**Background**
We sell radio-control and robotics parts online under our own brand. Our customers build model cars, boats, aircraft and small robots, and they want a standard size hobby servo that drops into the trays and horns they already have. Units travel in thin mailers. Returns are mostly stripped gears, burnt motors, torn leads and parts that arrive rattling.

**Goals**
- 270 degrees of travel.
- 0.64 N m at stall on 6 V, drawing about 6 W at most.
- 60 degrees in 0.16 s, unloaded, at 6 V.
- Hold 1 kg on a 20 mm horn for as long as it is commanded.
- No more than 2 degrees of free play at the horn.
- Survive a horn jammed for one minute.
- 300,000 units a year, at a factory cost of about 3 US dollars.

**Constraints**
- Panel cut-out 41.2 x 20.5 mm. Four fixing points on 49.5 x 10 mm, each with a rubber grommet that needs a 4.5 mm opening.
- Output axis 10.4 mm from the middle of the fixing pattern, toward one end.
- At most 32 mm deep below the underside of the fixing tabs, and 20 mm high above it.
- Horns with 25 teeth, 5.9 mm across, held by a central 2.6 mm self-tapping screw.
- Receiver supply of 4.8 to 6 V. Command pulses of 0.5 to 2.5 ms at 50 Hz. Three square pins of 0.64 mm at 2.54 mm pitch.
- At most 45 g with its lead.
- Works in dry and damp room air.
- Survives a 1 m drop onto a hard floor and a 10 N tug on the lead.

**Design reasoning**

**What the horn asks of the shaft**

At stall a 20 mm horn pushes with 0.64 / 0.02 = 32 N, and the same force bends the shaft. Holding 1 kg there takes 1 x 9.81 x 0.02 = 0.20 N m, about a third of stall. So teeth, pins and stops are checked at stall, and heat at a third of it.

The cut-out sets the body at 40.7 x 20.0 mm. Everything else has to fit inside that.

**Motor and ratio**

A round motor 16 mm across leaves room for the walls. I take a bought three-pole brushed motor, 16 x 16 mm, with 3.22 mN m at stall and 14,600 rpm at 6 V. Its 6.2 ohms pass 6 / 6.2 = 0.97 A. A coreless motor would answer faster but works against the cost aim.

With 0.96 efficiency for each of four meshes, 0.64 N m needs a ratio of 0.64 / (0.00322 x 0.85) = 234. The speed target, 62.5 rpm, allows at most 14,600 / 62.5 = 234. The two targets meet there, so I build 234:1, with no margin on either.

**Four stages folded onto three axes**

Three stages would be cheaper, but they do not fit. With the last stage at 2.45:1, the other two need 9.8:1 each. That means an 88-tooth wheel on a 9-tooth pinion, 26 mm across even at module 0.3, in a 20 mm body.

Four stages are 9:55 and 12:51 at module 0.3, 9:33 at module 0.45 and 11:27 at module 0.6. The faces grow with the load: 1.1, 1.8, 3.9 and 6.0 mm.

Separate axes for all the gears, in one line, would overrun the length. Instead the first and third gears share a centre pin, and the second turns in line with the motor. From the motor's edge to the output wheel's tip this takes 8.0 + 9.6 + 11.5 + 8.6 = 37.7 mm, in about 38 mm between the end walls.

The price of the fold is a hood over the motor pinion. It carries the second gear's pin, and that gear is a bell that turns round it.

**Nylon teeth, and how near they are to their limit**

Metal gears would stand more abuse, but they add weight and cutting cost. At this volume moulded PA6 serves the 3 dollar aim. The motor pinion is the exception: only 0.37 mm is left between its root and its bore, too little for nylon to grip a shaft for long, so it is hobbed brass.

The last mesh carries 0.64 N m / 8.17 mm = 78 N. I estimate about 60 MPa in the root fillets at stall, above the yield of damp nylon, and about 20 MPa at the lasting load. A stall therefore marks the fillets, and a hard blow on the horn can strip a gear. There is no slip clutch. Stripped gears are among the main causes of returns, so the risk of a blow stays open: I ask the buyer whether it may stand for cost and size, or whether a clutch must be added. The marks may not stand: all four nylon gears must be moulded in a plastic that yields well above 60 MPa when damp and swells less, such as a fibre-filled nylon. Its tooth shifts, its wear on the brass pinion and the pins, and its toughness, as fibres make nylon more brittle, have to be worked out and tested.

Nylon swells in room air, so the wheels' profile shifts leave room for it. The bores are moulded small and reamed to 0.03 mm clearance on their pins.

**Pins and bearings under the 78 N**

On the third gear the two tooth forces add up: 78 + 36 = 114 N across the case. The centre pin is held at both ends, in the deck and in the top cover, which takes about 76 N. The other 38 N acts on a 7 mm lever and bends the 2 mm pin to about 340 MPa, which hardened steel stands. The second gear's pin is 1.5 mm, because a 2 mm one would leave only 0.63 mm under the roots of its small pinion.

The output runs in two ball bearings with centres 13.35 mm apart. With 84 N from the mesh and 32 N from the horn at mid-spline, in their worst directions, each sees about 70 N. Plain plastic bores would cost less, but their wear would become play at the horn. The upper bearing, 6 x 10 x 3 mm, sits in the cover. The lower, 5 x 8 x 2.5 mm, sits inside the output gear on a hollow spigot.

**Knowing the angle, and stopping at its end**

A bought 300 degree potentiometer lies under the deck. Its flatted shaft passes up through the spigot into the output gear, so it reads the output itself and not a geared copy.

A lug under the gear meets a block on the deck 139 degrees either way, 4 degrees past the travel and still on the potentiometer's track. At stall the lug presses with 0.64 / 0.00625 = 102 N on about 3.6 mm², or 28 MPa. The controller keeps inside both stops.

**A case open on both sides**

Gears go in from above; motor, potentiometer and board from below. A two-part case would bury the deck that carries them all, so there are three parts: a middle with the deck, and two covers. The mounting tabs belong to the top cover, so the upper bearing's load reaches the mount through one piece.

All three are ABS, injection moulded, with walls mostly 1.1 to 1.5 mm thick, draft on the walls, and lips that locate them at the seams. Four 2 x 32 mm screws run from the base through the middle into the top cover.

From the base up, the stack is 1.2 mm of floor, a 1.4 mm gap, a 1.0 mm board, a 0.4 mm gap, 16 mm of motor and 1.2 mm of deck. That puts the top of the deck at 21.2 mm. The tabs' underside lies at 28.3 mm, just above the upper seam.

**Board, lead and boot**

One board, 34.8 x 16.4 mm, lies under the motor, with its parts beside the motor and facing the deck. A small controller drives an H-bridge, and the motor's tags are soldered straight in. In a lasting stall it cuts the current back to about 0.4 A, or 0.4² x 6.2 = 1 W.

Three looped wires run to the potentiometer. The lead is a ribbon of three 1.3 mm cores with a bought plug. A TPE boot grips it where the lower seam closes on the boot's neck.

**Building it and opening it again**

The potentiometer and its screw go in first, then the motor with its pinion, glued and keyed by a peg. The first gear is lowered 0.45 mm off its axis and slid under the hood before the pins are pressed in. The second gear, the output with its lower bearing, the third gear, the upper bearing and the top cover follow. Then the board is soldered, the boot is pushed between two ribs, and the bottom cover and screws close the case. The label goes on last.

Four screws give access to the second, third and output gears. The first gear stays captive until its pin is pulled, and the board must be unsoldered from the motor.

**Check against the brief**

- Travel: the stops lie 278 degrees apart, which leaves room for 270. The controller's limits are to be tested.
- Stall torque and power: 0.64 N m and 5.8 W by calculation, with no torque margin. The mesh efficiency is to be tested.
- Speed: 0.160 s for 60 degrees once at full speed, with no margin. From a standstill the target is missed, at an estimated 0.18 to 0.19 s, as the rotor takes time to speed up; to be tested. I ask the buyer whether 0.19 s will do, or whether a coreless motor that also runs faster may raise the cost; one of this size and stall torque has still to be found.
- Holding 1 kg: met on torque, as even the 0.4 A of the cut-back gives 0.64 x 0.4 / 0.97 = 0.26 N m against 0.20. About 0.3 A makes 0.3² x 6.2 = 0.56 W of heat in the motor; its temperature is to be tested, and so is the sag of the horn under this load, which I estimate at 2.4 degrees. Creep of the loaded teeth has to be worked out for the new plastic.
- Free play: estimated at 1.2 degrees, and 1.5 with dry gears; to be tested.
- Jammed horn: the current cut-back holds the motor's heat to 1 W, but how hot the winding gets in the minute is still to be measured, and the first seconds load the teeth past yield. Missed with PA6; to be tested with the new gears.
- Cut-out: met by the body, 40.7 x 20.0 mm in 41.2 x 20.5. The boot stands 5 mm out of the end wall, so the servo must be tilted in lead end first; to be tested in common trays.
- Fixing points, output position, horn and plug: met, with 4.5 mm openings on 49.5 x 10 mm, the axis 10.4 mm from their middle, 25 teeth 5.9 mm across over a 2.2 mm hole for the 2.6 mm screw, and three ways at 2.54 mm for 0.64 mm pins.
- Depth and height at the tabs: met, 28.3 mm of 32 and 16.6 mm of 20.
- Supply and pulses: provided for in the board; to be tested on it. Braking can lift the supply above 6 V where a regulator takes no current back, so the controller brakes by shorting the motor through the bridge's two lower transistors instead. Whether the gate drive can hold both on together is to be tested on the board.
- Mass: met, 39 g of 45 with the lead.
- Dry and damp air: the clearances allow for swelling. Fresh, dry gears in the two fine stages may lose tooth contact at the widest centres, so they take up moisture before they are fitted. Dry room air draws it out again, so this too waits for the new plastic; running in dry air is to be tested.
- Drop and tug: to be tested. A ring 0.2 mm behind the motor and ribs under the board limit their movement, and the boot holds the lead.
- Cost: not costed; it must be worked out for 300,000 a year, against the 3 dollars, before release. Moulded gears and case, a brushed motor and a single board serve it.

I haven't yet put the new gears into the model that follows. They hold up its release, and so do the buyer's answers on speed and on the clutch.

design.py (build123d, millimetres) builds the pieces and their assembly, and ends with product, the parts list, where each made piece names the folder of its shop programs. Its other words: bodies: what moves as one, the first standing still; joins: how the copies of a body hold; joints: a tree, each at 0 in the pose drawn; couples: gears, screws, belts and cables; cables: drawn only; order: each copy with the way it comes from, and how far; show: about six seconds of the product at work; stands: false if it is held, hung or bolted down; mounted: what a wall, door or bench holds; yearly: how many are made in a year; spec: the ratings, loads, sizes and flows of such a product; drives: what moves each axis; tools: tool points with their payload. Part 1 of 2:

FILE: design.py
"""SG-5010 standard-size hobby servo: 270 degrees, 0.64 N m at 6 V, nylon gears, two ball bearings.

The case is drawn with X along its length, Y across it and Z up from the base."""
import math

from build123d import *


# ---- Case
LENGTH, WIDTH, CORNER_R = 40.7, 20.0, 1.0
LOWER_SEAM, UPPER_SEAM, SHOULDER = 6.8, 27.6, 36.3
EDGE_R, SMALL_R = 0.4, 0.2
WALL, COVER_WALL, RIB, INSIDE_R = 1.2, 1.1, 1.0, 0.3
DRAFT, CORE_DRAFT, BOSS_DRAFT, LIP_DRAFT = 0.5, 0.6, 1.0, 3.0
LEAD_IN, FINE_LEAD_IN = 0.3, 0.15
INTO_WALL = 0.3  # ribs and bosses run this far into the wall that carries them
LIP_H, REBATE_H, LIP_INSET, LIP_X, LIP_Y = 0.6, 0.8, 0.65, 15.5, 5.0  # half-lap at both seams
LIP_PLAY, LIP_END_PLAY = 0.05, 0.2
SEAM_TAPER = (UPPER_SEAM - LOWER_SEAM) * math.tan(math.radians(DRAFT))
LOWER_LENGTH, LOWER_WIDTH = LENGTH - 2 * SEAM_TAPER, WIDTH - 2 * SEAM_TAPER

# ---- Fits, on the diameter
PRESS_FIT, PUSH_FIT = 0.05, 0.02  # interference
SLIP_FIT, SEAT_PLAY, UNIT_PLAY = 0.02, 0.1, 0.06  # clearance: on ground core pins, in moulded seats, inside bought units
RUNNING_FIT = 0.03  # of the gears on their pins; the bores are reamed after moulding

# ---- Case screws
SCREW_X, SCREW_Y, SCREW_SEAT, RECESS_R = 18.1, 7.6, 1.4, 1.9
SCREW_HEAD_D, SCREW_HEAD_H, SCREW_HEAD_R = 3.4, 1.3, 0.9
CROSS_L, CROSS_W, CROSS_DEPTH, CROSS_ANGLE = 2.2, 0.5, 1.0, 55
SCREW_D, SCREW_L, SCREW_PITCH, SCREW_POINT = 2.0, 32.0, 0.8, 0.4
SCREW_WAIST, SCREW_CLEAR, SCREW_PILOT, PILOT_DEPTH = 2.2, 2.4, 1.7, 7.2  # holes at their mouth
CORNER_BOSS_R, COVER_BOSS_R = 2.1, 1.9
SCREWS = [(sx * SCREW_X, sy * SCREW_Y) for sx in (-1, 1) for sy in (-1, 1)]

# ---- Gear train: module, teeth, profile shifts and the wheel's face. Stages 1 to 3 share one centre distance.
# The nylon gears are drawn as moulded, and swell in room air; the wheels' shifts leave each mesh the room for that.
STAGE_1 = dict(module=0.3, pinion=9, wheel=55, pinion_shift=0.45, wheel_shift=-0.6, face=1.1)
STAGE_2 = dict(module=0.3, pinion=12, wheel=51, pinion_shift=0.45, wheel_shift=-0.14, face=1.8)
STAGE_3 = dict(module=0.45, pinion=9, wheel=33, pinion_shift=0.4, wheel_shift=-0.2, face=3.9)
STAGE_4 = dict(module=0.6, pinion=11, wheel=27, pinion_shift=0.25, wheel_shift=-0.2, face=6.0)
PRESSURE_ANGLE, PIN_CENTRES, OUTPUT_CENTRES = 20, 9.6, 11.5
BACKLASH = 0.06  # at each mesh once the nylon has swollen: 0.1 module at the last, where the horn feels it, and 0.2 at the fine ones
# Tip, start of the root fillet and root, in modules from the shifted pitch line; the wheels have full round roots.
TOOTH = {"pinion": (0.9, -1.0, -1.25), "wheel": (1.0, -0.7, -1.15)}
OUTPUT_X = 10.4
CENTRE_X = OUTPUT_X - OUTPUT_CENTRES
MOTOR_X = CENTRE_X - PIN_CENTRES
RATIO = math.prod(s["wheel"] / s["pinion"] for s in (STAGE_1, STAGE_2, STAGE_3, STAGE_4))  # 234 : 1
TRAVEL, OVERTRAVEL = 270, 4  # the controller measures both stops once, and stays this far inside them
MOTOR_RPM, MOTOR_STALL = 14600, 0.00322  # with the output unloaded, and N m at stall, both at 6 V through the bridge
MOTOR_OHMS = 6.2
STAGE_EFFICIENCY = 0.96  # one greased mesh and its pin

# ---- Heights in the gearbox
DECK, GEAR_GAP, CASE_GAP = 21.2, 0.5, 0.4  # gaps between two gears, and between a gear and what stands still
END_PLAY, STACK_PLAY = 0.1, 0.2  # at each thrust face, and across the lower seam
DECK_UNDER = DECK - WALL
GEAR_1_Z = DECK + CASE_GAP
GEAR_2_Z = GEAR_1_Z + STAGE_1["face"] + GEAR_GAP
GEAR_3_Z = GEAR_2_Z + STAGE_2["face"] + GEAR_GAP
OUTPUT_TEETH_Z = GEAR_3_Z
WHEEL_3_Z = OUTPUT_TEETH_Z + STAGE_4["face"] + GEAR_GAP
TRAIN_TOP = WHEEL_3_Z + STAGE_3["face"]
BELL_D, BELL_ROOM_D, BELL_TOP = 9.6, 7.4, WHEEL_3_Z - GEAR_GAP  # gear 2 is a bell over the hood
HUB_2_Z, HUB_2_D = 28.9, 3.5
HUB_3_TOP, HUB_3_D, RIM_3_D, WEB_3_T = 34.5, 4.0, 10.6, 1.9  # the hub is sunk, for the long boss of the top cover
GATE_1_D, GATE_2_D, GATE_3_D = 3.2, 2.4, 3.6  # countersinks that take the ring gates off the gears' thrust faces

# ---- Gear pins: standard needle rollers, pressed into the deck; the top cover slips over their ends
CENTRE_PIN = dict(d=2.0, length=19.8, z=18.3, boss=4.4)
OUTER_PIN = dict(d=1.5, length=11.8, z=26.1, boss=3.0)
PIN_END, SHAFT_END, TIE_RIB_T = 0.2, 0.15, 0.9

# ---- Bearings: bore, outside, width, and the diameters between which the shields lie
UPPER_BEARING = dict(bore=6.0, outside=10.0, width=3.0, inner=6.9, outer=8.9)  # MR106ZZ
LOWER_BEARING = dict(bore=5.0, outside=8.0, width=2.5, inner=5.8, outer=7.2)  # MR85ZZ
UPPER_BEARING_Z, LOWER_BEARING_Z = TRAIN_TOP + CASE_GAP, GEAR_2_Z
SHIELD_DEPTH, RING_GAP, RING_EDGE, RING_RELIEF = 0.15, 0.05, 0.1, 0.2
SPIGOT_RIB_T, SPIGOT_RIB_H = 1.2, LOWER_BEARING_Z - CASE_GAP - DECK
SHOULDER_CUT = 1.5  # the spigot's shoulder ends this far from its axis, and lets gear 1 past
SPIGOT_TOP = LOWER_BEARING_Z + LOWER_BEARING["width"]
UPPER_SEAT_TOP = UPPER_BEARING_Z + UPPER_BEARING["width"] + END_PLAY

# ---- Output shaft: standard 25-tooth servo spline, for a 2.6 mm self-tapping horn screw
SPLINE_TEETH, SPLINE_D, SPLINE_ROOT_D, SPLINE_LAND = 25, 5.9, 5.4, 0.2
SPLINE_Z, SPLINE_TIP, SPLINE_NOSE_D, SPLINE_NOSE_H = 39.8, 44.9, 4.8, 1.2
HORN_HOLE_D, HORN_HOLE_DEPTH, HORN_R = 2.2, 8.5, 20.0
HUB_D, RIM_D, WEB_DEPTH, SLOT_TOP = 10.0, 11.4, 3.2, 34.3
LUG_R, LUG_ANGLE = 7.2, 40  # the lug ends inside the wheel's root, clear of the tips of gear 3
STOP_R, STOP_CORE_W, WHEEL_CLEAR = 5.3, 2.2, 0.3
STOP_ANGLE = 180 - TRAVEL / 2 - OVERTRAVEL - LUG_ANGLE / 2

# ---- Top cover: standard servo mount, four 4.5 mm slots on 49.5 x 10
TAB_SPAN, TAB_WIDTH, TAB_Z, TAB_T, TAB_R = 55.0, 18.6, 28.3, 2.5, 1.5
MOUNT_X, MOUNT_Y, MOUNT_D, MOUNT_SLOT = 49.5, 10.0, 4.5, 2.6
TAB_RIB_H, TAB_RIB_END, TAB_POCKET_DEPTH, TAB_POCKET_RIM = 1.1, 27.0, 1.2, 1.1
TAB_BLEND_R = 0.5
CROWN_R, CROWN_WIDTH, CROWN_TOP, CROWN_CORNER_R = 9.85, 18.7, 38.7, 0.5
PAD_X0, PAD_X1, PAD_TOP, PAD_BORDER = -14.4, -1.7, 39.0, 0.9
BUMP_D, STEP_X, STEP_R, STEP_TOP = 3.8, -10.1, 6.9, 38.0
BOSS_D, BOSS_TOP, NOSE_D, NOSE_TOP, SHAFT_HOLE_D = 13.5, 40.0, 11.0, 40.8, 6.4
LABEL_L, LABEL_W, LABEL_R, LABEL_T = 10.3, 16.2, 0.5, 0.1
DIMPLE_D, DIMPLE_DEPTH, GATE_D = 2.0, 0.2, 1.0
PAD_X = (PAD_X0 + PAD_X1) / 2

# ---- Bottom cover
CHAMFER_H, CHAMFER_ANGLE = 2.1, 35
INNER_CHAMFER_H = 2.5
MOTOR_REST_D, MOTOR_REST_BORE = 4.4, 2.4  # a ring behind the motor keeps it in its seat

# ---- Motor, its pinion and their seat
MOTOR_D, MOTOR_L, MOTOR_FACE, MOTOR_EDGE_R = 16.0, 16.0, DECK_UNDER, 0.8
MOTOR_BOSS_D, MOTOR_BOSS_H, MOTOR_SHAFT_D, MOTOR_CAP_H, CAP_SEAM = 5.0, 1.2, 1.5, 1.5, 0.2
MAGNET_BORE, ARMATURE_D, ARMATURE_L, ARMATURE_Z, POLE_GAP, COMMUTATOR_D = 11.6, 11.0, 8.5, 2.4, 1.2, 3.0
TAG_Y, TAG_W, TAG_T, TAG_L = 5.8, 1.2, 0.3, 2.0
FOOT_R, FOOT_D, FOOT_H = 6.2, 1.6, 0.4  # four feet on the nylon end cap hold the board off
KEY_X, KEY_HOLE_D, KEY_D, KEY_H = -4.8, 1.6, 1.55, 1.0  # one peg in a hole of the motor's face sets its angle and polarity
PINION_Z, PINION_L, PINION_BORE = 21.4, 2.5, 1.48  # pressed on the 1.5 shaft
POCKET_DEPTH, POCKET_END_X, POCKET_R = 5.0, -5.1, 0.7
HOOD_D, HOOD_ROOM_TOP, HOOD_CLEAR = 6.8, 24.3, 0.3
GEAR_1_ASIDE, HOOD_BOSS_FLAT = 0.45, 1.5  # gear 1 is lowered off its axis, past a flat on the pin's boss, and slid under the hood
MOTOR_BACK = MOTOR_FACE - MOTOR_L

# ---- Potentiometer and its seat
POT_D, POT_H, POT_RING_H = 12.0, 5.0, 3.0
POT_SHAFT_D, POT_SHAFT_DEPTH, POT_FLATS, POT_SHAFT_TOP, POT_BORE = 3.0, 4.0, 1.6, 30.5, 3.3
PEG_R, PEG_L, PEG_W, PEG_H = 4.4, 1.0, 2.0, 1.0
POT_LUG_Y, POT_LUG_PITCH, POT_LUG_L = -4.2, 2.5, 2.5
POT_SCREW_R, POT_SCREW_L, POT_BOSS_D, POT_PILOT_DEPTH = 7.8, 5.0, 4.0, 5.5
WASHER_D, WASHER_T, POT_PINCH = 5.6, 0.5, 0.1  # the screw's flange meets the potentiometer before its boss
WIRE_TOP, WIRE_LOW, WIRE_TURN_Y = 13.3, 6.6, 2.5  # a loop in the three wires lets the board be lifted out
POT_BACK, POT_SCREW_X = DECK_UNDER - POT_H, OUTPUT_X - POT_SCREW_R

# ---- Control board, with its parts beside the motor, toward the deck
BOARD_X0, BOARD_X1, BOARD_W, BOARD_T = -18.0, 16.8, 16.4, 1.0
NOTCH_X, NOTCH_Y, NOTCH_R, BOARD_RIB_X, BOARD_RIB_Y = 15.5, 5.0, 1.0, 4.5, 7.1
BOARD_BOSS_HOLE, TAG_HOLE, WIRE_HOLE = 5.4, 1.4, 0.8
LEAD_PAD_X, LEAD_PAD_PITCH, POT_PAD_Y = 14.2, 1.8, -6.6
LEAD_PADS = [(LEAD_PAD_X, LEAD_PAD_PITCH * k) for k in (1, 0, -1)]  # ground, supply, signal
POT_PADS = [(OUTPUT_X + POT_LUG_PITCH * k, POT_PAD_Y) for k in (-1, 0, 1)]  # reference, wiper, ground
BOARD_FACE = MOTOR_BACK - FOOT_H
BOARD_Z = BOARD_FACE - BOARD_T

# ---- Cable boot and lead
CORE_D = 1.3
BOOT_FLANGE_W, BOOT_FLANGE_H, BOOT_FLANGE_T = 7.4, 4.0, 1.0
BOOT_ROOT_W, BOOT_ROOT_H, BOOT_TIP_W, BOOT_TIP_H, BOOT_NOSE_L = 6.8, 3.5, 5.3, 2.7, 4.0
BOOT_GAP_W, BOOT_GAP_H, BOOT_GROOVE, POT_WIRE_D = 5.8, 3.0, 1.3, 0.8
BOOT_SQUEEZE = 0.3  # the case shuts on the neck, and the neck on the lead
BOOT_INNER_H, BOOT_FLARE = 4.8, 0.5  # the inner flange, and the mouth of the notch
FUNNEL_L, FUNNEL_ANGLE = 1.2, 20
FORK_Y, FORK_TIP = 3.45, 4.0  # two ribs pinch the inner flange, and hold the boot until the cover is on
BOOT_X, BOOT_Z = LOWER_LENGTH / 2, LOWER_SEAM - BOOT_GAP_H / 2
BOOT_BACK, BOOT_TIP = -BOOT_GROOVE - BOOT_FLANGE_T, BOOT_FLANGE_T + BOOT_NOSE_L

# ---- Plug: JR servo socket, three ways at 2.54 mm for 0.64 mm square pins
PLUG_L, PLUG_W, PLUG_T, PLUG_BEVEL, PLUG_PITCH = 14.5, 7.8, 2.6, 0.5, 2.54
COLLAR_L, COLLAR_W, COLLAR_T = 5.2, 8.2, 3.0
CAVITY, MOUTH, MOUTH_L, PLUG_PIN = 1.9, 1.0, 1.0, 0.64
WINDOW_X0, WINDOW_X1, LATCH_L, LATCH_W = 9.6, 11.4, 3.4, 1.3
BARB, CONTACT_BOX, CONTACT_T, CONTACT_PLAY = 0.45, 1.8, 0.2, 0.05
CONTACT_X, CRIMP_X, CRIMP_L = 1.5, 4.5, 2.0

LIFT = 3 * CORE_D
PLUG_AT, PLUG_HEADING, PLUG_LEAN = (1.4, -60.5, 4.3), -17, 8

BOTTOM, TOP = (Align.CENTER, Align.CENTER, Align.MIN), (Align.CENTER, Align.CENTER, Align.MAX)


def level(z):
    """A sketch plane at height z that faces up."""
    return Plane.XY.offset(z)


def under(z):
    """A sketch plane at height z that faces down."""
    return Plane(origin=(0, 0, z), x_dir=(1, 0, 0), z_dir=(0, 0, -1))


def polar(radius, degrees):
    return radius * math.cos(math.radians(degrees)), radius * math.sin(math.radians(degrees))


def edges_at(part, z):
    return part.edges().filter_by_position(Axis.Z, z - 0.001, z + 0.001).filter_by(lambda e: e.bounding_box().size.Z < 0.001)


def lean(height, degrees):
    """How far a drafted wall moves in over its height."""
    return height * math.tan(math.radians(degrees))


def drafted(plane, outline, amount, angle, end_r=0.0):
    """An outline extruded from a plane, with draft so that it narrows away from there, and its far edges rounded."""
    with BuildPart(mode=Mode.PRIVATE) as body:
        with BuildSketch(plane):
            add(outline)
        extrude(amount=amount)
        draft(body.faces().filter_by(lambda f: abs(f.normal_at().dot(plane.z_dir)) < 0.5), plane, angle)
        if end_r:
            fillet(body.faces().sort_by(Axis(plane.origin, plane.z_dir))[-1].edges(), end_r)
    return body.part


def disc(x, diameter):
    """A circle on the X axis."""
    with BuildSketch(mode=Mode.PRIVATE) as sketch:
        with Locations((x, 0)):
            Circle(diameter / 2)
    return sketch.sketch


def strip(x0, x1, width):
    """A rectangle from x0 to x1, centred on the X axis."""
    with BuildSketch(mode=Mode.PRIVATE) as sketch:
        with Locations(((x0 + x1) / 2, 0)):
            Rectangle(x1 - x0, width)
    return sketch.sketch


def corner_pads(radius):
    """Four pads, round about the case screws on their inner side, that reach out past the case."""
    with BuildSketch(mode=Mode.PRIVATE) as sketch:
        with GridLocations(2 * (SCREW_X + radius), 2 * (SCREW_Y + radius), 2, 2):
            RectangleRounded(4 * radius, 4 * radius, radius)
    return sketch.sketch


def room(length, width, boss_r):
    """The inside of a case part, between its four screw bosses."""
    with BuildSketch(mode=Mode.PRIVATE) as sketch:
        Rectangle(length, width)
        add(corner_pads(boss_r), mode=Mode.SUBTRACT)
        fillet(vertices().filter_by(lambda v: max(abs(v.X) - length / 2, abs(v.Y) - width / 2) > -0.001), 2 * INSIDE_R)
    return sketch.sketch


def lap(length, width, play=0.0, end_play=0.0):
    """The outline of the locating lips along the four walls, or with play that of their rebate."""
    with BuildSketch(mode=Mode.PRIVATE) as sketch:
        Rectangle(length - 2 * (LIP_INSET - play), 2 * (LIP_Y + end_play))
        Rectangle(2 * (LIP_X + end_play), width - 2 * (LIP_INSET - play))
    return sketch.sketch


def tooth_radii(stage, member):
    """The radii of the tip, of the start of the root fillet and of the root."""
    return [stage["module"] * (stage[member] / 2 + stage[f"{member}_shift"] + height) for height in TOOTH[member]]


def tip_radius(stage, member):
    return tooth_radii(stage, member)[0]


def toothed(stage, member, mesh_angle):
    """Involute teeth with round roots. At mesh_angle a pinion has a tooth and a wheel has a gap."""
    module, count, shift = stage["module"], stage[member], stage[f"{member}_shift"]
    alpha, pitch_r, step = math.radians(PRESSURE_ANGLE), module * count / 2, 360 / count
    base_r, (tip_r, fillet_r, root_r) = pitch_r * math.cos(alpha), tooth_radii(stage, member)
    foot_r = max(base_r, fillet_r)
    mid_r = (2 * foot_r + tip_r) / 3
    thickness = module * (math.pi / 2 + 2 * shift * math.tan(alpha)) - BACKLASH / 2

    def flank(radius, angle, side):
        roll = math.acos(base_r / radius)
        half = thickness / (2 * pitch_r) + math.tan(alpha) - alpha - math.tan(roll) + roll
        return polar(radius, angle + side * math.degrees(half))

    with BuildSketch(mode=Mode.PRIVATE) as sketch:
        with BuildLine():
            for k in range(count):
                at = mesh_angle + step * (k if member == "pinion" else k + 0.5)
                ThreePointArc(*(flank(r, at, -1) for r in (foot_r, mid_r, tip_r)))
                Line(flank(tip_r, at, -1), flank(tip_r, at, 1))
                ThreePointArc(*(flank(r, at, 1) for r in (tip_r, mid_r, foot_r)))
                ThreePointArc(flank(foot_r, at, 1), polar(root_r, at + step / 2), flank(foot_r, at + step, -1))
        make_face()
    return sketch.sketch


def lead_in(x, y, z, diameter, way, size=LEAD_IN):
    """The 45 degree mouth of a hole that runs from z upward (way 1) or downward (way -1)."""
    with BuildPart(mode=Mode.PRIVATE) as mouth:
        with Locations(Plane(origin=(x, y, z), z_dir=(0, 0, way))):
            Cone(diameter / 2 + size, diameter / 2 - size, 2 * size, align=BOTTOM)
    return mouth.part


def gate_dimple(x, z, way):
    """A ring that is sunk round a pip, from z upward (way 1) or downward (way -1)."""
    with BuildPart(mode=Mode.PRIVATE) as dimple:
        with BuildSketch(Plane(origin=(x, 0, z), z_dir=(0, 0, way))):
            Circle(DIMPLE_D / 2)
            Circle(GATE_D / 2, mode=Mode.SUBTRACT)
        extrude(amount=DIMPLE_DEPTH)
    return dimple.part


def rib_pair(x0, x1, y0, y1):
    """Two rectangles, one on each side of the X axis."""
    with BuildSketch(mode=Mode.PRIVATE) as sketch:
        with Locations([((x0 + x1) / 2, side * (y0 + y1) / 2) for side in (1, -1)]):
            Rectangle(x1 - x0, y1 - y0)
    return sketch.sketch


def crown_outline(inset):
    """The raised part of the top cover: round about the output, square under the label."""
    with BuildSketch(mode=Mode.PRIVATE) as sketch:
        add(strip(PAD_X0 + inset, OUTPUT_X, CROWN_WIDTH - 2 * inset))
        add(disc(OUTPUT_X, 2 * (CROWN_R - inset)))
        fillet(vertices().filter_by(lambda v: v.X < OUTPUT_X and abs(v.Y) > 1), CROWN_CORNER_R)
    return sketch.sketch


def make_top_cover():
    ceiling, crown_ceiling = SHOULDER - COVER_WALL, CROWN_TOP - WALL
    bearing_seat = UPPER_BEARING["outside"] - PUSH_FIT
    with BuildPart() as cover:
        # shell
        with BuildSketch(level(UPPER_SEAM)):
            RectangleRounded(LENGTH, WIDTH, CORNER_R)
        extrude(amount=SHOULDER - UPPER_SEAM, taper=DRAFT)
        fillet(edges_at(cover, SHOULDER), EDGE_R)
        # crown over the gears, with the label pad and the bump over the centre pin
        add(drafted(level(SHOULDER - EDGE_R), crown_outline(0), PAD_TOP - SHOULDER + EDGE_R, BOSS_DRAFT))
        with BuildSketch(level(CROWN_TOP)):
            add(strip(PAD_X1, LENGTH, 2 * WIDTH))
            add(disc(CENTRE_X, BUMP_D), mode=Mode.SUBTRACT)
        extrude(amount=PAD_TOP - CROWN_TOP, mode=Mode.SUBTRACT)
        fillet(edges_at(cover, CROWN_TOP).filter_by(lambda e: e.center().X > CENTRE_X + BUMP_D), SMALL_R)
        fillet(edges_at(cover, PAD_TOP).filter_by(lambda e: e.center().X < PAD_X1 - PAD_BORDER), SMALL_R)
        # round step over gear 2, and the bearing boss in two steps
        add(drafted(level(SHOULDER), disc(STEP_X, 2 * STEP_R), STEP_TOP - SHOULDER, BOSS_DRAFT, SMALL_R))
        add(drafted(level(CROWN_TOP), disc(OUTPUT_X, BOSS_D), BOSS_TOP - CROWN_TOP, BOSS_DRAFT, EDGE_R))
        add(drafted(level(BOSS_TOP), disc(OUTPUT_X, NOSE_D), NOSE_TOP - BOSS_TOP, BOSS_DRAFT, EDGE_R))
        # label recess with its dimple
        with BuildSketch(level(CROWN_TOP)):
            add(strip(PAD_X0 + PAD_BORDER, PAD_X1 - PAD_BORDER, CROWN_WIDTH - 2 * PAD_BORDER))
        extrude(amount=PAD_TOP - CROWN_TOP, mode=Mode.SUBTRACT)
        add(gate_dimple(PAD_X, CROWN_TOP, -1), mode=Mode.SUBTRACT)
        # mounting tabs with keyhole slots and rounded edges, blended into the end walls
        with BuildSketch(mode=Mode.PRIVATE) as tabs:
            RectangleRounded(TAB_SPAN, TAB_WIDTH, TAB_R)
            with GridLocations(MOUNT_X, MOUNT_Y, 2, 2):
                Circle(MOUNT_D / 2, mode=Mode.SUBTRACT)
            with GridLocations(TAB_SPAN, MOUNT_Y, 2, 2):
                Rectangle(TAB_SPAN - MOUNT_X, MOUNT_SLOT, mode=Mode.SUBTRACT)
        add(drafted(level(TAB_Z), tabs.sketch, TAB_T, BOSS_DRAFT, SMALL_R))
        tab_top = TAB_Z + TAB_T
        with BuildSketch(Plane.XZ):
            with Locations((LENGTH / 2 - lean(tab_top - UPPER_SEAM, DRAFT) + TAB_BLEND_R, tab_top + TAB_BLEND_R)):
                Rectangle(TAB_BLEND_R + INTO_WALL, TAB_BLEND_R + INTO_WALL, align=(Align.MAX, Align.MAX))
                Circle(TAB_BLEND_R, mode=Mode.SUBTRACT)
            mirror(about=Plane.YZ)
        extrude(amount=WIDTH / 2 - CORNER_R, both=True)
        # a rib on each tab and a pocket under it
        with BuildSketch(Plane.XZ):
            root = LENGTH / 2 - INTO_WALL
            Polygon((root, tab_top), (TAB_RIB_END, tab_top), (root, tab_top + TAB_RIB_H), align=None)
            mirror(about=Plane.YZ)
        extrude(amount=RIB / 2, both=True)
        with BuildSketch(level(TAB_Z)):
            add(strip(LENGTH / 2, TAB_SPAN / 2 - TAB_POCKET_RIM, MOUNT_Y))
            with GridLocations(MOUNT_X, MOUNT_Y, 2, 2):
                Circle(MOUNT_D / 2 + TAB_POCKET_RIM, mode=Mode.SUBTRACT)
            mirror(about=Plane.YZ)
        extrude(amount=TAB_POCKET_DEPTH, mode=Mode.SUBTRACT)
        # gear room and the rebate for the lips
        inside = room(LENGTH - 2 * COVER_WALL, WIDTH - 2 * COVER_WALL, COVER_BOSS_R)
        add(drafted(level(UPPER_SEAM), inside, ceiling - UPPER_SEAM, CORE_DRAFT, INSIDE_R), mode=Mode.SUBTRACT)
        add(drafted(level(ceiling - INSIDE_R), crown_outline(WALL), crown_ceiling - ceiling + INSIDE_R, BOSS_DRAFT, INSIDE_R), mode=Mode.SUBTRACT)
        add(drafted(level(ceiling), disc(STEP_X, 2 * (STEP_R - WALL)), STEP_TOP - SHOULDER, BOSS_DRAFT, INSIDE_R), mode=Mode.SUBTRACT)
        with BuildSketch(level(UPPER_SEAM)):
            add(lap(LENGTH, WIDTH, LIP_PLAY, LIP_END_PLAY))
        extrude(amount=REBATE_H, mode=Mode.SUBTRACT)
        # seat of the upper bearing, deeper than the ring so that the screws never preload it
        add(drafted(under(crown_ceiling), disc(OUTPUT_X, UPPER_BEARING["outside"] + 2 * WALL), crown_ceiling - UPPER_BEARING_Z, BOSS_DRAFT))
        for diameter, top in ((bearing_seat, UPPER_SEAT_TOP), (UPPER_BEARING["outer"], UPPER_SEAT_TOP + RING_RELIEF), (SHAFT_HOLE_D, NOSE_TOP)):
            with BuildSketch(level(UPPER_BEARING_Z)):
                add(disc(OUTPUT_X, diameter))
            extrude(amount=top - UPPER_BEARING_Z, mode=Mode.SUBTRACT)
        add(lead_in(OUTPUT_X, 0, UPPER_BEARING_Z, bearing_seat, 1), mode=Mode.SUBTRACT)
        # seats of the gear pins; ribs tie the centre one to the side walls, along its load
        with BuildSketch(under(crown_ceiling)):
            add(strip(CENTRE_X - TIE_RIB_T / 2, CENTRE_X + TIE_RIB_T / 2, CROWN_WIDTH - 2 * (WALL - INTO_WALL)))
        extrude(amount=crown_ceiling - TRAIN_TOP - CASE_GAP, taper=BOSS_DRAFT)
        for x, pin, mouth in ((CENTRE_X, CENTRE_PIN, HUB_3_TOP + END_PLAY), (MOTOR_X, OUTER_PIN, TRAIN_TOP + END_PLAY)):
            add(drafted(under(crown_ceiling), disc(x, pin["boss"]), crown_ceiling - mouth, BOSS_DRAFT))
            with Locations(under(mouth) * Pos(x, 0)):
                Hole((pin["d"] + SLIP_FIT) / 2, pin["z"] + pin["length"] + END_PLAY - mouth)
            add(lead_in(x, 0, mouth, pin["d"] + SLIP_FIT, 1), mode=Mode.SUBTRACT)
        # pilot holes for the case screws
        with BuildSketch(level(UPPER_SEAM)):
            with Locations(SCREWS):
                Circle(SCREW_PILOT / 2)
        extrude(amount=PILOT_DEPTH, taper=CORE_DRAFT, mode=Mode.SUBTRACT)
        for x, y in SCREWS:
            add(lead_in(x, y, UPPER_SEAM, SCREW_PILOT, 1), mode=Mode.SUBTRACT)
    return cover.part


def hood_room():
    """The straight pilot hole for the motor's front boss, which runs on into the hood over the pinion."""
    with BuildPart(mode=Mode.PRIVATE) as hole:
        with BuildSketch(level(MOTOR_FACE)):
            add(disc(MOTOR_X, MOTOR_BOSS_D + SLIP_FIT))
        extrude(amount=WALL)
        add(drafted(level(DECK), disc(MOTOR_X, MOTOR_BOSS_D + SLIP_FIT), HOOD_ROOM_TOP - DECK, BOSS_DRAFT))
    return hole.part


def make_middle_case():
    mouth, rim, waist = LOWER_SEAM - LIP_H, UPPER_SEAM + LIP_H, (LOWER_SEAM + UPPER_SEAM) / 2
    inner_length, inner_width = LOWER_LENGTH - 2 * WALL, LOWER_WIDTH - 2 * WALL
    gear_length, gear_width = LENGTH - 2 * COVER_WALL, WIDTH - 2 * COVER_WALL
    pocket_z, pocket_d = MOTOR_FACE - POCKET_DEPTH, MOTOR_D + SEAT_PLAY + 2 * lean(POCKET_DEPTH, CORE_DRAFT)
    pot_seat_d = POT_D + SEAT_PLAY + 2 * lean(POT_H, CORE_DRAFT)
    thrust_top, pin_boss_top, stop_top = GEAR_1_Z - END_PLAY, HUB_2_Z - END_PLAY, OUTPUT_TEETH_Z - CASE_GAP
    with BuildPart() as case:
        # walls, with locating lips at each seam
        with BuildSketch(under(UPPER_SEAM)):
            RectangleRounded(LENGTH, WIDTH, CORNER_R)
        extrude(amount=UPPER_SEAM - LOWER_SEAM, taper=DRAFT)
        add(drafted(level(UPPER_SEAM), lap(LENGTH, WIDTH), LIP_H, LIP_DRAFT))
        add(drafted(under(LOWER_SEAM), lap(LOWER_LENGTH, LOWER_WIDTH), LIP_H, LIP_DRAFT))
        # rooms under and over the deck, the screw bosses eased round the output gear, and the gap for the boot
        add(drafted(level(mouth), room(inner_length, inner_width, CORNER_BOSS_R), DECK_UNDER - mouth, CORE_DRAFT, INSIDE_R), mode=Mode.SUBTRACT)
        add(drafted(under(rim), room(gear_length, gear_width, CORNER_BOSS_R), rim - DECK, CORE_DRAFT, INSIDE_R), mode=Mode.SUBTRACT)
        add(drafted(under(rim), disc(OUTPUT_X, 2 * (tip_radius(STAGE_4, "wheel") + WHEEL_CLEAR)), rim - stop_top, CORE_DRAFT), mode=Mode.SUBTRACT)
        with BuildSketch(under(LOWER_SEAM)):
            add(strip(SCREW_X, LENGTH, BOOT_GAP_W + 2 * BOOT_FLARE))
        extrude(amount=LIP_H, mode=Mode.SUBTRACT)
        # motor pocket, with the foot of the centre pin beside it
        with BuildPart():
            with BuildSketch(under(DECK_UNDER)):
                add(disc(MOTOR_X, MOTOR_D + 2 * WALL))
                add(strip(-LENGTH / 2, POCKET_END_X, WIDTH))
                Rectangle(inner_length + 2 * INTO_WALL, inner_width + 2 * INTO_WALL, mode=Mode.INTERSECT)
            extrude(amount=DECK_UNDER - pocket_z, taper=BOSS_DRAFT)
            add(drafted(under(DECK_UNDER), disc(CENTRE_X, CENTRE_PIN["boss"]), DECK_UNDER - CENTRE_PIN["z"] + RIB, BOSS_DRAFT))
            add(drafted(level(pocket_z), disc(MOTOR_X, pocket_d), POCKET_DEPTH, CORE_DRAFT, POCKET_R), mode=Mode.SUBTRACT)
            add(lead_in(MOTOR_X, 0, pocket_z, pocket_d, 1), mode=Mode.SUBTRACT)
        # the peg that keys the motor
        add(drafted(under(MOTOR_FACE), disc(MOTOR_X + KEY_X, KEY_D), KEY_H, CORE_DRAFT, EDGE_R))
        # hood over the motor pinion, open toward gear 1; it carries the outer pin
        with BuildSketch(level(DECK)):
            add(disc(MOTOR_X, HOOD_D))
            add(disc(CENTRE_X, 2 * (tip_radius(STAGE_1, "wheel") + HOOD_CLEAR)), mode=Mode.SUBTRACT)
        extrude(amount=HOOD_ROOM_TOP + WALL - DECK, taper=CORE_DRAFT)
        with BuildSketch(level(HOOD_ROOM_TOP)):
            add(disc(MOTOR_X, HUB_2_D))
            add(strip(MOTOR_X + HOOD_BOSS_FLAT, CENTRE_X, HOOD_D), mode=Mode.SUBTRACT)
        extrude(amount=pin_boss_top - HOOD_ROOM_TOP, taper=CORE_DRAFT)
        add(hood_room(), mode=Mode.SUBTRACT)
        add(lead_in(MOTOR_X, 0, MOTOR_FACE, MOTOR_BOSS_D + SLIP_FIT, 1), mode=Mode.SUBTRACT)
        # boss of the centre pin, on which gear 1 turns, and the blind seats that grip both pins
        with BuildSketch(level(DECK)):
            add(disc(CENTRE_X, CENTRE_PIN["boss"]))
        extrude(amount=thrust_top - DECK)
        for x, pin, top in ((CENTRE_X, CENTRE_PIN, thrust_top), (MOTOR_X, OUTER_PIN, pin_boss_top)):
            with Locations((x, 0, top)):
                Hole((pin["d"] - PUSH_FIT) / 2, top - pin["z"])
            add(lead_in(x, 0, top, pin["d"] - PUSH_FIT, -1), mode=Mode.SUBTRACT)
        # spigot and shoulder for the lower bearing, tied to the walls by a rib
        with BuildSketch(level(DECK)):
            add(disc(OUTPUT_X, LOWER_BEARING["bore"] + PUSH_FIT))
        extrude(amount=SPIGOT_TOP - DECK)
        chamfer(edges_at(case, SPIGOT_TOP), LEAD_IN)
        with BuildSketch(level(DECK)):
            add(disc(OUTPUT_X, LOWER_BEARING["inner"]))
            add(strip(OUTPUT_X - SHOULDER_CUT, LENGTH, WIDTH), mode=Mode.INTERSECT)
        extrude(amount=LOWER_BEARING_Z - DECK, taper=CORE_DRAFT)
        with BuildSketch(level(DECK)):
            add(strip(OUTPUT_X - SPIGOT_RIB_T / 2, OUTPUT_X + SPIGOT_RIB_T / 2, gear_width + 2 * INTO_WALL))
        extrude(amount=SPIGOT_RIB_H, taper=BOSS_DRAFT)
        # cored block on the end wall, whose two sides stop the output gear's lug
        with BuildSketch(level(DECK)):
            with Locations((OUTPUT_X, 0)):
                Polygon((0, 0), polar(WIDTH, -STOP_ANGLE), polar(WIDTH, STOP_ANGLE), align=None)
            add(strip(OUTPUT_X, gear_length / 2 + INTO_WALL, WIDTH), mode=Mode.INTERSECT)
            add(disc(OUTPUT_X, 2 * STOP_R), mode=Mode.SUBTRACT)
            add(strip(OUTPUT_X + STOP_R + WALL, LENGTH, STOP_CORE_W), mode=Mode.SUBTRACT)
        extrude(amount=stop_top - DECK, taper=CORE_DRAFT)
        # potentiometer seat, its screw boss, shaft hole and key window
        add(drafted(under(DECK_UNDER), disc(OUTPUT_X, POT_D + 2 * COVER_WALL), POT_RING_H, BOSS_DRAFT))
        add(drafted(under(DECK_UNDER), disc(POT_SCREW_X, POT_BOSS_D), POT_H - POT_PINCH, BOSS_DRAFT))
        add(drafted(level(POT_BACK), disc(OUTPUT_X, pot_seat_d), POT_H, CORE_DRAFT, INSIDE_R), mode=Mode.SUBTRACT)
        add(drafted(level(POT_BACK), disc(POT_SCREW_X, SCREW_PILOT), POT_PILOT_DEPTH, CORE_DRAFT), mode=Mode.SUBTRACT)
        add(lead_in(POT_SCREW_X, 0, POT_BACK + POT_PINCH, SCREW_PILOT, 1, FINE_LEAD_IN), mode=Mode.SUBTRACT)
        add(drafted(level(DECK_UNDER), disc(OUTPUT_X, POT_BORE), SPIGOT_TOP - DECK_UNDER, CORE_DRAFT), mode=Mode.SUBTRACT)
        add(lead_in(OUTPUT_X, 0, DECK_UNDER, POT_BORE, 1), mode=Mode.SUBTRACT)
        with BuildSketch(level(DECK_UNDER)):
            with Locations((OUTPUT_X + PEG_R, 0)):
                Rectangle(PEG_L + 2 * SEAT_PLAY, PEG_W + SEAT_PLAY)
        extrude(amount=WALL, mode=Mode.SUBTRACT)
        # ribs that the board lies on, and the fork that holds the boot; both reach down into the bottom cover
        with BuildPart() as ribs:
            with BuildSketch(under(DECK_UNDER)):
                add(rib_pair(BOARD_RIB_X - WALL / 2, BOARD_RIB_X + WALL / 2, BOARD_RIB_Y, inner_width / 2 + INTO_WALL))
            extrude(amount=DECK_UNDER - BOARD_FACE, taper=DRAFT)
            with BuildSketch(under(DECK_UNDER)):
                add(rib_pair(BOOT_X + BOOT_BACK - INTO_WALL, inner_length / 2 + INTO_WALL, FORK_Y, FORK_Y + WALL))
            extrude(amount=DECK_UNDER - FORK_TIP, taper=DRAFT)
            chamfer(edges_at(ribs, FORK_TIP).filter_by(Axis.X).sort_by(Axis.Y)[1:3], LEAD_IN)
            with BuildSketch(under(mouth)):
                Rectangle(LENGTH, WIDTH)
                Rectangle(inner_length - 2 * STACK_PLAY, inner_width - 2 * STACK_PLAY, mode=Mode.SUBTRACT)
            extrude(amount=mouth, mode=Mode.SUBTRACT)
        # screw holes, cored from both ends
        with Locations([plane * Pos(x, y) for plane in (level(waist), under(waist)) for x, y in SCREWS]):
            Cone(SCREW_WAIST / 2, SCREW_CLEAR / 2, UPPER_SEAM - waist, align=BOTTOM, mode=Mode.SUBTRACT)
    return case.part


def make_bottom_cover():
    inner_length, inner_width = LOWER_LENGTH - 2 * WALL, LOWER_WIDTH - 2 * WALL
    side_h, inner_h = LOWER_SEAM - CHAMFER_H, LOWER_SEAM - INNER_CHAMFER_H
    flare, narrowing = 2 * (lean(side_h, CHAMFER_ANGLE) - lean(side_h, DRAFT)), 2 * lean(inner_h, DRAFT)
    with BuildPart() as cover:
        # tray with chamfered edges
        with BuildSketch(under(LOWER_SEAM)):
            RectangleRounded(LOWER_LENGTH, LOWER_WIDTH, CORNER_R)
        extrude(amount=LOWER_SEAM, taper=DRAFT)
        with BuildSketch(under(LOWER_SEAM)):
            Rectangle(LOWER_LENGTH + flare, LOWER_WIDTH + flare)
        extrude(amount=LOWER_SEAM, taper=CHAMFER_ANGLE, mode=Mode.INTERSECT)
        # inside
        with BuildSketch(under(LOWER_SEAM)):
            Rectangle(inner_length, inner_width)
        extrude(amount=inner_h, taper=DRAFT, mode=Mode.SUBTRACT)
        with BuildSketch(under(INNER_CHAMFER_H)):
            Rectangle(inner_length - narrowing, inner_width - narrowing)
        extrude(amount=INNER_CHAMFER_H - WALL, taper=CHAMFER_ANGLE, mode=Mode.SUBTRACT)
        # screw bosses, wider where they cover the recesses
        for radius, top in ((RECESS_R + RIB, SCREW_SEAT + RIB), (CORNER_BOSS_R, LOWER_SEAM)):
            with BuildSketch(level(WALL)):
                add(corner_pads(radius))
                Rectangle(inner_length + 2 * INTO_WALL, inner_width + 2 * INTO_WALL, mode=Mode.INTERSECT)
            extrude(amount=top - WALL, taper=BOSS_DRAFT)
        # ribs that catch the board in a knock, the ring behind the motor, and the rebate for the lips
        with BuildSketch(level(WALL)):
            add(rib_pair(BOARD_RIB_X - WALL / 2, BOARD_RIB_X + WALL / 2, BOARD_RIB_Y, inner_width / 2 + INTO_WALL))
        extrude(amount=BOARD_Z - STACK_PLAY - WALL, taper=DRAFT)
        with BuildSketch(level(WALL)):
            add(disc(MOTOR_X, MOTOR_REST_D))
            add(disc(MOTOR_X, MOTOR_REST_BORE), mode=Mode.SUBTRACT)
        extrude(amount=MOTOR_BACK - MOTOR_BOSS_H - STACK_PLAY - WALL, taper=BOSS_DRAFT)
        with BuildSketch(under(LOWER_SEAM)):
            add(lap(LOWER_LENGTH, LOWER_WIDTH, LIP_PLAY, LIP_END_PLAY))
        extrude(amount=REBATE_H, mode=Mode.SUBTRACT)
        # recesses and holes for the screws
        for pad in corner_pads(RECESS_R).faces():
            add(drafted(level(0), pad, SCREW_SEAT, BOSS_DRAFT), mode=Mode.SUBTRACT)
        with BuildSketch(under(LOWER_SEAM)):
            with Locations(SCREWS):
                Circle(SCREW_CLEAR / 2)
        extrude(amount=LOWER_SEAM - SCREW_SEAT, taper=BOSS_DRAFT, mode=Mode.SUBTRACT)
        # notch for the boot, flared at its mouth
        add(drafted(under(LOWER_SEAM), strip(SCREW_X, LENGTH, BOOT_GAP_W), BOOT_GAP_H, DRAFT, SMALL_R), mode=Mode.SUBTRACT)
        with BuildSketch(Plane.YZ.offset(SCREW_X)):
            mouth, throat = BOOT_GAP_W / 2 + BOOT_FLARE, BOOT_GAP_W / 2 - BOOT_FLARE
            Polygon((-mouth, LOWER_SEAM), (-throat, LOWER_SEAM - 2 * REBATE_H), (throat, LOWER_SEAM - 2 * REBATE_H), (mouth, LOWER_SEAM), align=None)
        extrude(amount=LENGTH / 2 - SCREW_X, mode=Mode.SUBTRACT)
        # dimple round the gate
        add(gate_dimple(0, 0, 1), mode=Mode.SUBTRACT)
    return cover.part


def make_label():
    with BuildPart() as label:
        with BuildSketch():
            RectangleRounded(LABEL_L, LABEL_W, LABEL_R)
        extrude(amount=LABEL_T)
    return label.part


def make_motor_pinion():
    with BuildPart() as pinion:
        extrude(toothed(STAGE_1, "pinion", 0), amount=PINION_L)
        Hole(PINION_BORE / 2)
    return pinion.part


def make_gear_1():
    height, bore = GEAR_3_Z - END_PLAY - GEAR_1_Z, CENTRE_PIN["d"] + RUNNING_FIT
    with BuildPart() as gear:
        extrude(toothed(STAGE_1, "wheel", 180), amount=STAGE_1["face"])
        extrude(toothed(STAGE_2, "pinion", 180), amount=height)
        Hole(bore / 2)
        add(lead_in(0, 0, height, bore, -1, FINE_LEAD_IN), mode=Mode.SUBTRACT)
        add(lead_in(0, 0, 0, bore, 1, (GATE_1_D - bore) / 2), mode=Mode.SUBTRACT)
    return gear.part


def make_gear_2():
    hub_z, bell_h, height, bore = HUB_2_Z - GEAR_2_Z, BELL_TOP - GEAR_2_Z, TRAIN_TOP - GEAR_2_Z, OUTER_PIN["d"] + RUNNING_FIT
    with BuildPart() as gear:
        extrude(toothed(STAGE_2, "wheel", 0), amount=STAGE_2["face"])
        add(drafted(level(0), disc(0, BELL_D), bell_h, BOSS_DRAFT, WALL))
        fillet(edges_at(gear, STAGE_2["face"]).sort_by(SortBy.LENGTH)[-1], INSIDE_R)
        extrude(toothed(STAGE_3, "pinion", 0), amount=height)
        add(drafted(level(0), disc(0, BELL_ROOM_D), bell_h - WALL, BOSS_DRAFT, INSIDE_R), mode=Mode.SUBTRACT)
        # a hub hangs in the bell, so that the bore is long enough to keep the wheel in mesh
        add(drafted(under(bell_h - WALL), disc(0, HUB_2_D), bell_h - WALL - hub_z, BOSS_DRAFT))
        Hole(bore / 2)
        add(lead_in(0, 0, hub_z, bore, 1), mode=Mode.SUBTRACT)
        add(lead_in(0, 0, height, bore, -1, (GATE_2_D - bore) / 2), mode=Mode.SUBTRACT)
    return gear.part


def make_gear_3():
    wheel_z, height, bore = WHEEL_3_Z - GEAR_3_Z, TRAIN_TOP - GEAR_3_Z, CENTRE_PIN["d"] + RUNNING_FIT
    web_top = wheel_z + WEB_3_T
    with BuildPart() as gear:
        extrude(toothed(STAGE_4, "pinion", 0), amount=wheel_z)
        with BuildSketch(level(wheel_z)):
            add(toothed(STAGE_3, "wheel", 180))
        extrude(amount=STAGE_3["face"])
        # the web is cored from above, round a low hub
        add(drafted(under(height), disc(0, RIM_3_D), height - web_top, BOSS_DRAFT), mode=Mode.SUBTRACT)
        add(drafted(level(web_top), disc(0, HUB_3_D), HUB_3_TOP - GEAR_3_Z - web_top, BOSS_DRAFT))
        fillet(edges_at(gear, web_top), INSIDE_R)
        Hole(bore / 2)
        add(lead_in(0, 0, 0, bore, 1, (GATE_3_D - bore) / 2), mode=Mode.SUBTRACT)
    return gear.part

def make_output_gear():
    """Z = 0 is the underside of the hub, level with the lower bearing."""
    teeth_z, neck_top, spline_z, tip = (z - LOWER_BEARING_Z for z in (OUTPUT_TEETH_Z, UPPER_BEARING_Z, SPLINE_Z, SPLINE_TIP))
    teeth_top = teeth_z + STAGE_4["face"]
    web_z, lower_seat = teeth_top - WEB_DEPTH, LOWER_BEARING["outside"] - PRESS_FIT
    with BuildPart() as gear:
        # spline with a tapered nose
        with BuildSketch(level(spline_z)):
            step, land = 360 / SPLINE_TEETH, math.degrees(SPLINE_LAND / SPLINE_D)
            corners = ((SPLINE_D, -land), (SPLINE_D, land), (SPLINE_ROOT_D, step / 2 - land), (SPLINE_ROOT_D, step / 2 + land))
            Polygon(*[polar(d / 2, k * step + a) for k in range(SPLINE_TEETH) for d, a in corners], align=None)
        extrude(amount=tip - spline_z)
        with BuildSketch(Plane.XZ):
            shaft_r = UPPER_BEARING["bore"] / 2
            Polygon((SPLINE_NOSE_D / 2, tip), (shaft_r, tip - SPLINE_NOSE_H), (shaft_r, tip), align=None)
        revolve(axis=Axis.Z, mode=Mode.SUBTRACT)
        # wheel, cored from above
        with BuildSketch(level(teeth_z)):
            add(toothed(STAGE_4, "wheel", 180))
        extrude(amount=STAGE_4["face"])
        add(drafted(under(teeth_top), disc(0, RIM_D), WEB_DEPTH, BOSS_DRAFT), mode=Mode.SUBTRACT)
        # neck, seat of the upper bearing and hub
        add(drafted(level(web_z), disc(0, UPPER_BEARING["inner"]), neck_top - web_z, CORE_DRAFT))
        fillet(edges_at(gear, web_z), 2 * INSIDE_R)
        with BuildSketch(level(neck_top)):
            Circle((UPPER_BEARING["bore"] + PUSH_FIT) / 2)
        extrude(amount=spline_z - neck_top)
        add(drafted(under(teeth_z), disc(0, HUB_D), teeth_z, BOSS_DRAFT))
        # stop lug, which points at the train in the middle of the travel
        with BuildSketch(Plane.XZ.rotated((0, 0, 180 - LUG_ANGLE / 2))):
            with Locations((LUG_R, 0)):
                Rectangle(LUG_R - lower_seat / 2 + INTO_WALL, teeth_z, align=(Align.MAX, Align.MIN))
        revolve(axis=Axis.Z, revolution_arc=LUG_ANGLE)
        # seat of the lower bearing, relieved over its inner ring, and a slot that takes the potentiometer's flats without play
        Hole(lower_seat / 2, LOWER_BEARING["width"])
        Hole(LOWER_BEARING["outer"] / 2, LOWER_BEARING["width"] + RING_RELIEF)
        add(lead_in(0, 0, 0, lower_seat, 1), mode=Mode.SUBTRACT)
        with BuildSketch() as slot:
            Circle(POT_BORE / 2)
            Rectangle(2 * POT_BORE, POT_FLATS, mode=Mode.INTERSECT)
        extrude(amount=POT_SHAFT_TOP - LOWER_BEARING_Z, mode=Mode.SUBTRACT)
        add(drafted(level(POT_SHAFT_TOP - LOWER_BEARING_Z), slot.sketch, SLOT_TOP - POT_SHAFT_TOP, BOSS_DRAFT), mode=Mode.SUBTRACT)
        # hole for the horn screw
        add(drafted(under(tip), disc(0, HORN_HOLE_D), HORN_HOLE_DEPTH, CORE_DRAFT), mode=Mode.SUBTRACT)
        add(lead_in(0, 0, tip, HORN_HOLE_D, -1, FINE_LEAD_IN), mode=Mode.SUBTRACT)
    return gear.part


def make_inner_ring(bearing):
    with BuildPart() as ring:
        with BuildSketch():
            Circle(bearing["inner"] / 2)
            Circle(bearing["bore"] / 2, mode=Mode.SUBTRACT)
        extrude(amount=bearing["width"])
        chamfer(ring.edges().filter_by(GeomType.CIRCLE).group_by(SortBy.RADIUS)[0], RING_EDGE)
    return ring.part


def make_outer_ring(bearing):  # with its balls and shields
    with BuildPart() as ring:
        with BuildSketch():
            Circle(bearing["outside"] / 2)
            Circle(bearing["inner"] / 2 + RING_GAP, mode=Mode.SUBTRACT)
        extrude(amount=bearing["width"])
        chamfer(ring.edges().filter_by(GeomType.CIRCLE).group_by(SortBy.RADIUS)[-1], RING_EDGE)
        with Locations(level(bearing["width"]), under(0)):
            Hole(bearing["outer"] / 2, SHIELD_DEPTH)
    return ring.part


def make_pin(size):
    with BuildPart() as pin:
        Cylinder(size["d"] / 2, size["length"], align=BOTTOM)
        chamfer(pin.edges().filter_by(GeomType.CIRCLE), PIN_END)
    return pin.part


def make_motor():
    """Z = 0 is the front face."""
    with BuildPart() as motor:
        Cylinder(MOTOR_D / 2, MOTOR_L, align=TOP)
        fillet(edges_at(motor, 0), MOTOR_EDGE_R)
        # seam between the can and its end cap
        with BuildSketch(level(MOTOR_CAP_H - MOTOR_L)):
            Circle(MOTOR_D / 2)
            Circle(MOTOR_D / 2 - CAP_SEAM, mode=Mode.SUBTRACT)
        extrude(amount=CAP_SEAM, mode=Mode.SUBTRACT)
        # bearing bosses and solder tags
        with BuildSketch(level(0), under(-MOTOR_L)):
            Circle(MOTOR_BOSS_D / 2)
        extrude(amount=MOTOR_BOSS_H)
        chamfer(edges_at(motor, MOTOR_BOSS_H) + edges_at(motor, -MOTOR_L - MOTOR_BOSS_H), LEAD_IN)
        with BuildSketch(under(-MOTOR_L)):
            with GridLocations(0, 2 * TAG_Y, 1, 2):
                Rectangle(TAG_W, TAG_T)
        extrude(amount=TAG_L)
        # feet on the end cap, and the hole for the peg
        with BuildSketch(under(-MOTOR_L)):
            with PolarLocations(FOOT_R, 4, start_angle=45):
                Circle(FOOT_D / 2)
        extrude(amount=FOOT_H)
        with Locations((KEY_X, 0)):
            Hole(KEY_HOLE_D / 2, ARMATURE_Z)
        # bores of the bushes and of the magnet
        with BuildSketch(under(MOTOR_BOSS_H)):
            Circle((MOTOR_SHAFT_D + UNIT_PLAY) / 2)
        extrude(amount=MOTOR_L + MOTOR_BOSS_H + END_PLAY, mode=Mode.SUBTRACT)
        with BuildSketch(under(-MOTOR_BOSS_H)):
            Circle(MAGNET_BORE / 2)
        extrude(amount=MOTOR_L - MOTOR_CAP_H - MOTOR_BOSS_H, mode=Mode.SUBTRACT)
    return motor.part


def make_motor_rotor():
    with BuildPart() as rotor:
        with BuildSketch(level(-MOTOR_L)):
            Circle(MOTOR_SHAFT_D / 2)
        extrude(amount=PINION_Z + PINION_L - MOTOR_BACK)
        chamfer(rotor.edges().filter_by(GeomType.CIRCLE), SHAFT_END)
        # three wound poles and the commutator
        with BuildSketch(under(-ARMATURE_Z)):
            Circle(ARMATURE_D / 2)
            with PolarLocations(ARMATURE_D / 2, 3):
                Rectangle(ARMATURE_D / 2, POLE_GAP, mode=Mode.SUBTRACT)
        extrude(amount=ARMATURE_L)
        with BuildSketch(under(-MOTOR_BOSS_H - END_PLAY)):
            Circle(COMMUTATOR_D / 2)
        extrude(amount=MOTOR_L - MOTOR_CAP_H - MOTOR_BOSS_H - 2 * END_PLAY)
    return rotor.part


def make_potentiometer():
    """Z = 0 is the face that lies on the deck."""
    with BuildPart() as pot:
        Cylinder(POT_D / 2, POT_H, align=TOP)
        chamfer(edges_at(pot, 0), EDGE_R)
        Hole((POT_SHAFT_D + UNIT_PLAY) / 2, POT_SHAFT_DEPTH + END_PLAY)
        # key peg and solder lugs
        with Locations((PEG_R, 0)):
            Box(PEG_L, PEG_W, PEG_H, align=BOTTOM)
        chamfer(edges_at(pot, PEG_H), LEAD_IN)
        with Locations((0, POT_LUG_Y, -POT_H)):
            with GridLocations(POT_LUG_PITCH, 0, 3, 1):
                Box(TAG_W, TAG_T, POT_LUG_L, align=TOP)
    return pot.part


def make_potentiometer_shaft():
    top, flat_z = POT_SHAFT_TOP - DECK_UNDER, SPIGOT_TOP - DECK_UNDER
    with BuildPart() as shaft:
        with BuildSketch(level(-POT_SHAFT_DEPTH)):
            Circle(POT_SHAFT_D / 2)
        extrude(amount=top + POT_SHAFT_DEPTH)
        with BuildSketch(level(flat_z)):
            with GridLocations(0, POT_FLATS + POT_SHAFT_D, 1, 2):
                Rectangle(2 * POT_SHAFT_D, POT_SHAFT_D)
        extrude(amount=top - flat_z, mode=Mode.SUBTRACT)
        chamfer(edges_at(shaft, top), LEAD_IN)
    return shaft.part


def make_screw(length, washer=False):
    """Cross-recess pan head screw for plastics. Z = 0 is the face under the head."""
    with BuildPart() as screw:
        Cylinder(SCREW_HEAD_D / 2, SCREW_HEAD_H, align=BOTTOM)
        fillet(edges_at(screw, SCREW_HEAD_H), SCREW_HEAD_R)
        if washer:
            Cylinder(WASHER_D / 2, WASHER_T, align=BOTTOM)
        Cylinder(SCREW_D / 2, length, align=TOP)
        chamfer(edges_at(screw, -length), SCREW_POINT)
        with BuildSketch(Plane.XZ, Plane.YZ):
            with Locations((0, SCREW_HEAD_H)):
                Trapezoid(CROSS_L, CROSS_DEPTH, CROSS_ANGLE, rotation=180, align=(Align.CENTER, Align.MIN))
        extrude(amount=CROSS_W / 2, both=True, mode=Mode.SUBTRACT)
    return screw.part


def board_outline():
    with BuildSketch(mode=Mode.PRIVATE) as sketch:
        add(strip(BOARD_X0, BOARD_X1, BOARD_W))
        with GridLocations(2 * NOTCH_X + WIDTH, 2 * NOTCH_Y + WIDTH, 2, 2):
            RectangleRounded(WIDTH, WIDTH, NOTCH_R, mode=Mode.SUBTRACT)
    return sketch.sketch


def make_control_board():
    with BuildPart() as board:
        extrude(board_outline(), amount=BOARD_T)
        with Locations((MOTOR_X, 0)):
            Hole(BOARD_BOSS_HOLE / 2)
        with Locations((MOTOR_X, TAG_Y), (MOTOR_X, -TAG_Y)):
            Hole(TAG_HOLE / 2)
        with Locations(LEAD_PADS + POT_PADS):
            Hole(WIRE_HOLE / 2)
    return board.part


def boot_way():
    """The way for the three cores through the boot: a funnel at the tip, from which it narrows to the ribbon's size."""
    growth = 2 * lean(BOOT_TIP - BOOT_BACK, DRAFT)
    with BuildPart(mode=Mode.PRIVATE) as hole:
        for flare, depth, angle in ((0, BOOT_TIP - BOOT_BACK, DRAFT), (2 * LEAD_IN, FUNNEL_L, FUNNEL_ANGLE)):
            with BuildSketch(Plane.YZ.reverse().offset(-BOOT_TIP)):
                SlotOverall(3 * CORE_D + growth + flare, CORE_D + growth + flare)
            extrude(amount=depth, taper=angle)
    return hole.part


def make_cable_boot():
    """X = 0 is the outside of the case wall."""
    with BuildPart() as boot:
        # two flanges, whose broken edges lead the wall into the groove
        with BuildSketch(Plane.YZ):
            RectangleRounded(BOOT_FLANGE_W, BOOT_FLANGE_H, EDGE_R)
        extrude(amount=BOOT_FLANGE_T)
        fillet(boot.faces().filter_by(Axis.X).edges(), SMALL_R)
        with BuildSketch(Plane.YZ.offset(BOOT_BACK)):
            RectangleRounded(BOOT_FLANGE_W, BOOT_INNER_H, EDGE_R)
        extrude(amount=BOOT_FLANGE_T)
        chamfer(boot.faces().filter_by(Axis.X).sort_by(Axis.X)[1].edges(), LEAD_IN)
        # neck and nose
        with BuildSketch(Plane.YZ):
            RectangleRounded(BOOT_GAP_W + BOOT_SQUEEZE, BOOT_GAP_H + BOOT_SQUEEZE, SMALL_R)
        extrude(amount=-BOOT_GROOVE)
        with BuildSketch(Plane.YZ.offset(BOOT_FLANGE_T)):
            RectangleRounded(BOOT_ROOT_W, BOOT_ROOT_H, EDGE_R)
        with BuildSketch(Plane.YZ.offset(BOOT_TIP)):
            RectangleRounded(BOOT_TIP_W, BOOT_TIP_H, EDGE_R)
        loft(ruled=True)
        add(boot_way(), mode=Mode.SUBTRACT)
    return boot.part


def make_plug_housing():
    """X runs from the wire end to the mouth; the latches are on the +Y face."""
    with BuildPart() as plug:
        with BuildSketch(Plane.YZ):
            Rectangle(PLUG_T, PLUG_W)
            chamfer(vertices().group_by(Axis.X)[0], PLUG_BEVEL)
        extrude(amount=PLUG_L)
        chamfer(plug.faces().sort_by(Axis.X)[-1].edges(), SMALL_R)
        with Locations((0, PLUG_T / 2, 0)):
            Box(COLLAR_L, COLLAR_T, COLLAR_W, align=(Align.MIN, Align.MAX, Align.CENTER))
        # cavities and mouths
        for side, depth in ((CAVITY, PLUG_L - MOUTH_L), (MOUTH, PLUG_L)):
            with BuildSketch(Plane.YZ):
                with GridLocations(0, PLUG_PITCH, 1, 3):
                    Rectangle(side, side)
            extrude(amount=depth, mode=Mode.SUBTRACT)
        with BuildSketch(Plane.YZ.reverse().offset(-PLUG_L)):
            with GridLocations(0, PLUG_PITCH, 1, 3):
                Rectangle(MOUTH + 2 * LEAD_IN, MOUTH + 2 * LEAD_IN)
        extrude(amount=2 * LEAD_IN, taper=45, mode=Mode.SUBTRACT)
        # windows, and a latch with a barb in each
        with BuildSketch(Plane.XZ):
            with GridLocations(0, PLUG_PITCH, 1, 3):
                add(strip(WINDOW_X0 - LATCH_L, WINDOW_X1, CAVITY))
                add(strip(WINDOW_X0 - LATCH_L, WINDOW_X0, LATCH_W), mode=Mode.SUBTRACT)
        extrude(amount=-PLUG_T, mode=Mode.SUBTRACT)
        with BuildSketch([level(k * PLUG_PITCH) for k in (-1, 0, 1)]):
            Polygon((WINDOW_X0 - LATCH_L / 2, CAVITY / 2), (WINDOW_X0, CAVITY / 2 - BARB), (WINDOW_X0, CAVITY / 2), align=None)
        extrude(amount=LATCH_W / 2, both=True)
    return plug.part


def make_plug_contact():
    """Crimp socket, drawn where it lies in the housing's middle way."""
    box_x0, box_x1 = WINDOW_X0 + CONTACT_PLAY, PLUG_L - MOUTH_L - CONTACT_PLAY
    with BuildPart() as contact:
        with BuildSketch(Plane.YZ.offset(box_x0)):
            Rectangle(CONTACT_BOX, CONTACT_BOX)
            Rectangle(PLUG_PIN, PLUG_PIN, mode=Mode.SUBTRACT)  # its springs are left closed
        extrude(amount=box_x1 - box_x0)
        with Locations((CONTACT_X, -CONTACT_BOX / 2, 0)):
            Box(box_x0 - CONTACT_X, CONTACT_T, LATCH_W, align=(Align.MIN, Align.MIN, Align.CENTER))
        # crimps on the insulation and on the copper
        with BuildSketch(Plane.YZ.offset(CONTACT_X)):
            RectangleRounded(CONTACT_BOX, CONTACT_BOX, EDGE_R)
            Circle((CORE_D + UNIT_PLAY) / 2, mode=Mode.SUBTRACT)
        extrude(amount=CRIMP_L)
        with BuildSketch(Plane.YZ.offset(CRIMP_X)):
            with Locations((-CONTACT_BOX / 2, 0)):
                RectangleRounded(CORE_D, CORE_D, EDGE_R, align=(Align.MIN, Align.CENTER))
        extrude(amount=CRIMP_L)
    return contact.part


# ---- Placing
SERVO = Location((0, 0, LIFT + WIDTH / 2), (90, 0, 0))
PLUG = Pos(PLUG_AT) * Rot(Z=PLUG_HEADING) * Rot(X=PLUG_LEAN)
UP, DOWN = (0, -1, 0), (0, 1, 0)  # toward the output shaft and toward the base


def at(x, y, z):
    return SERVO * Pos(x, y, z)
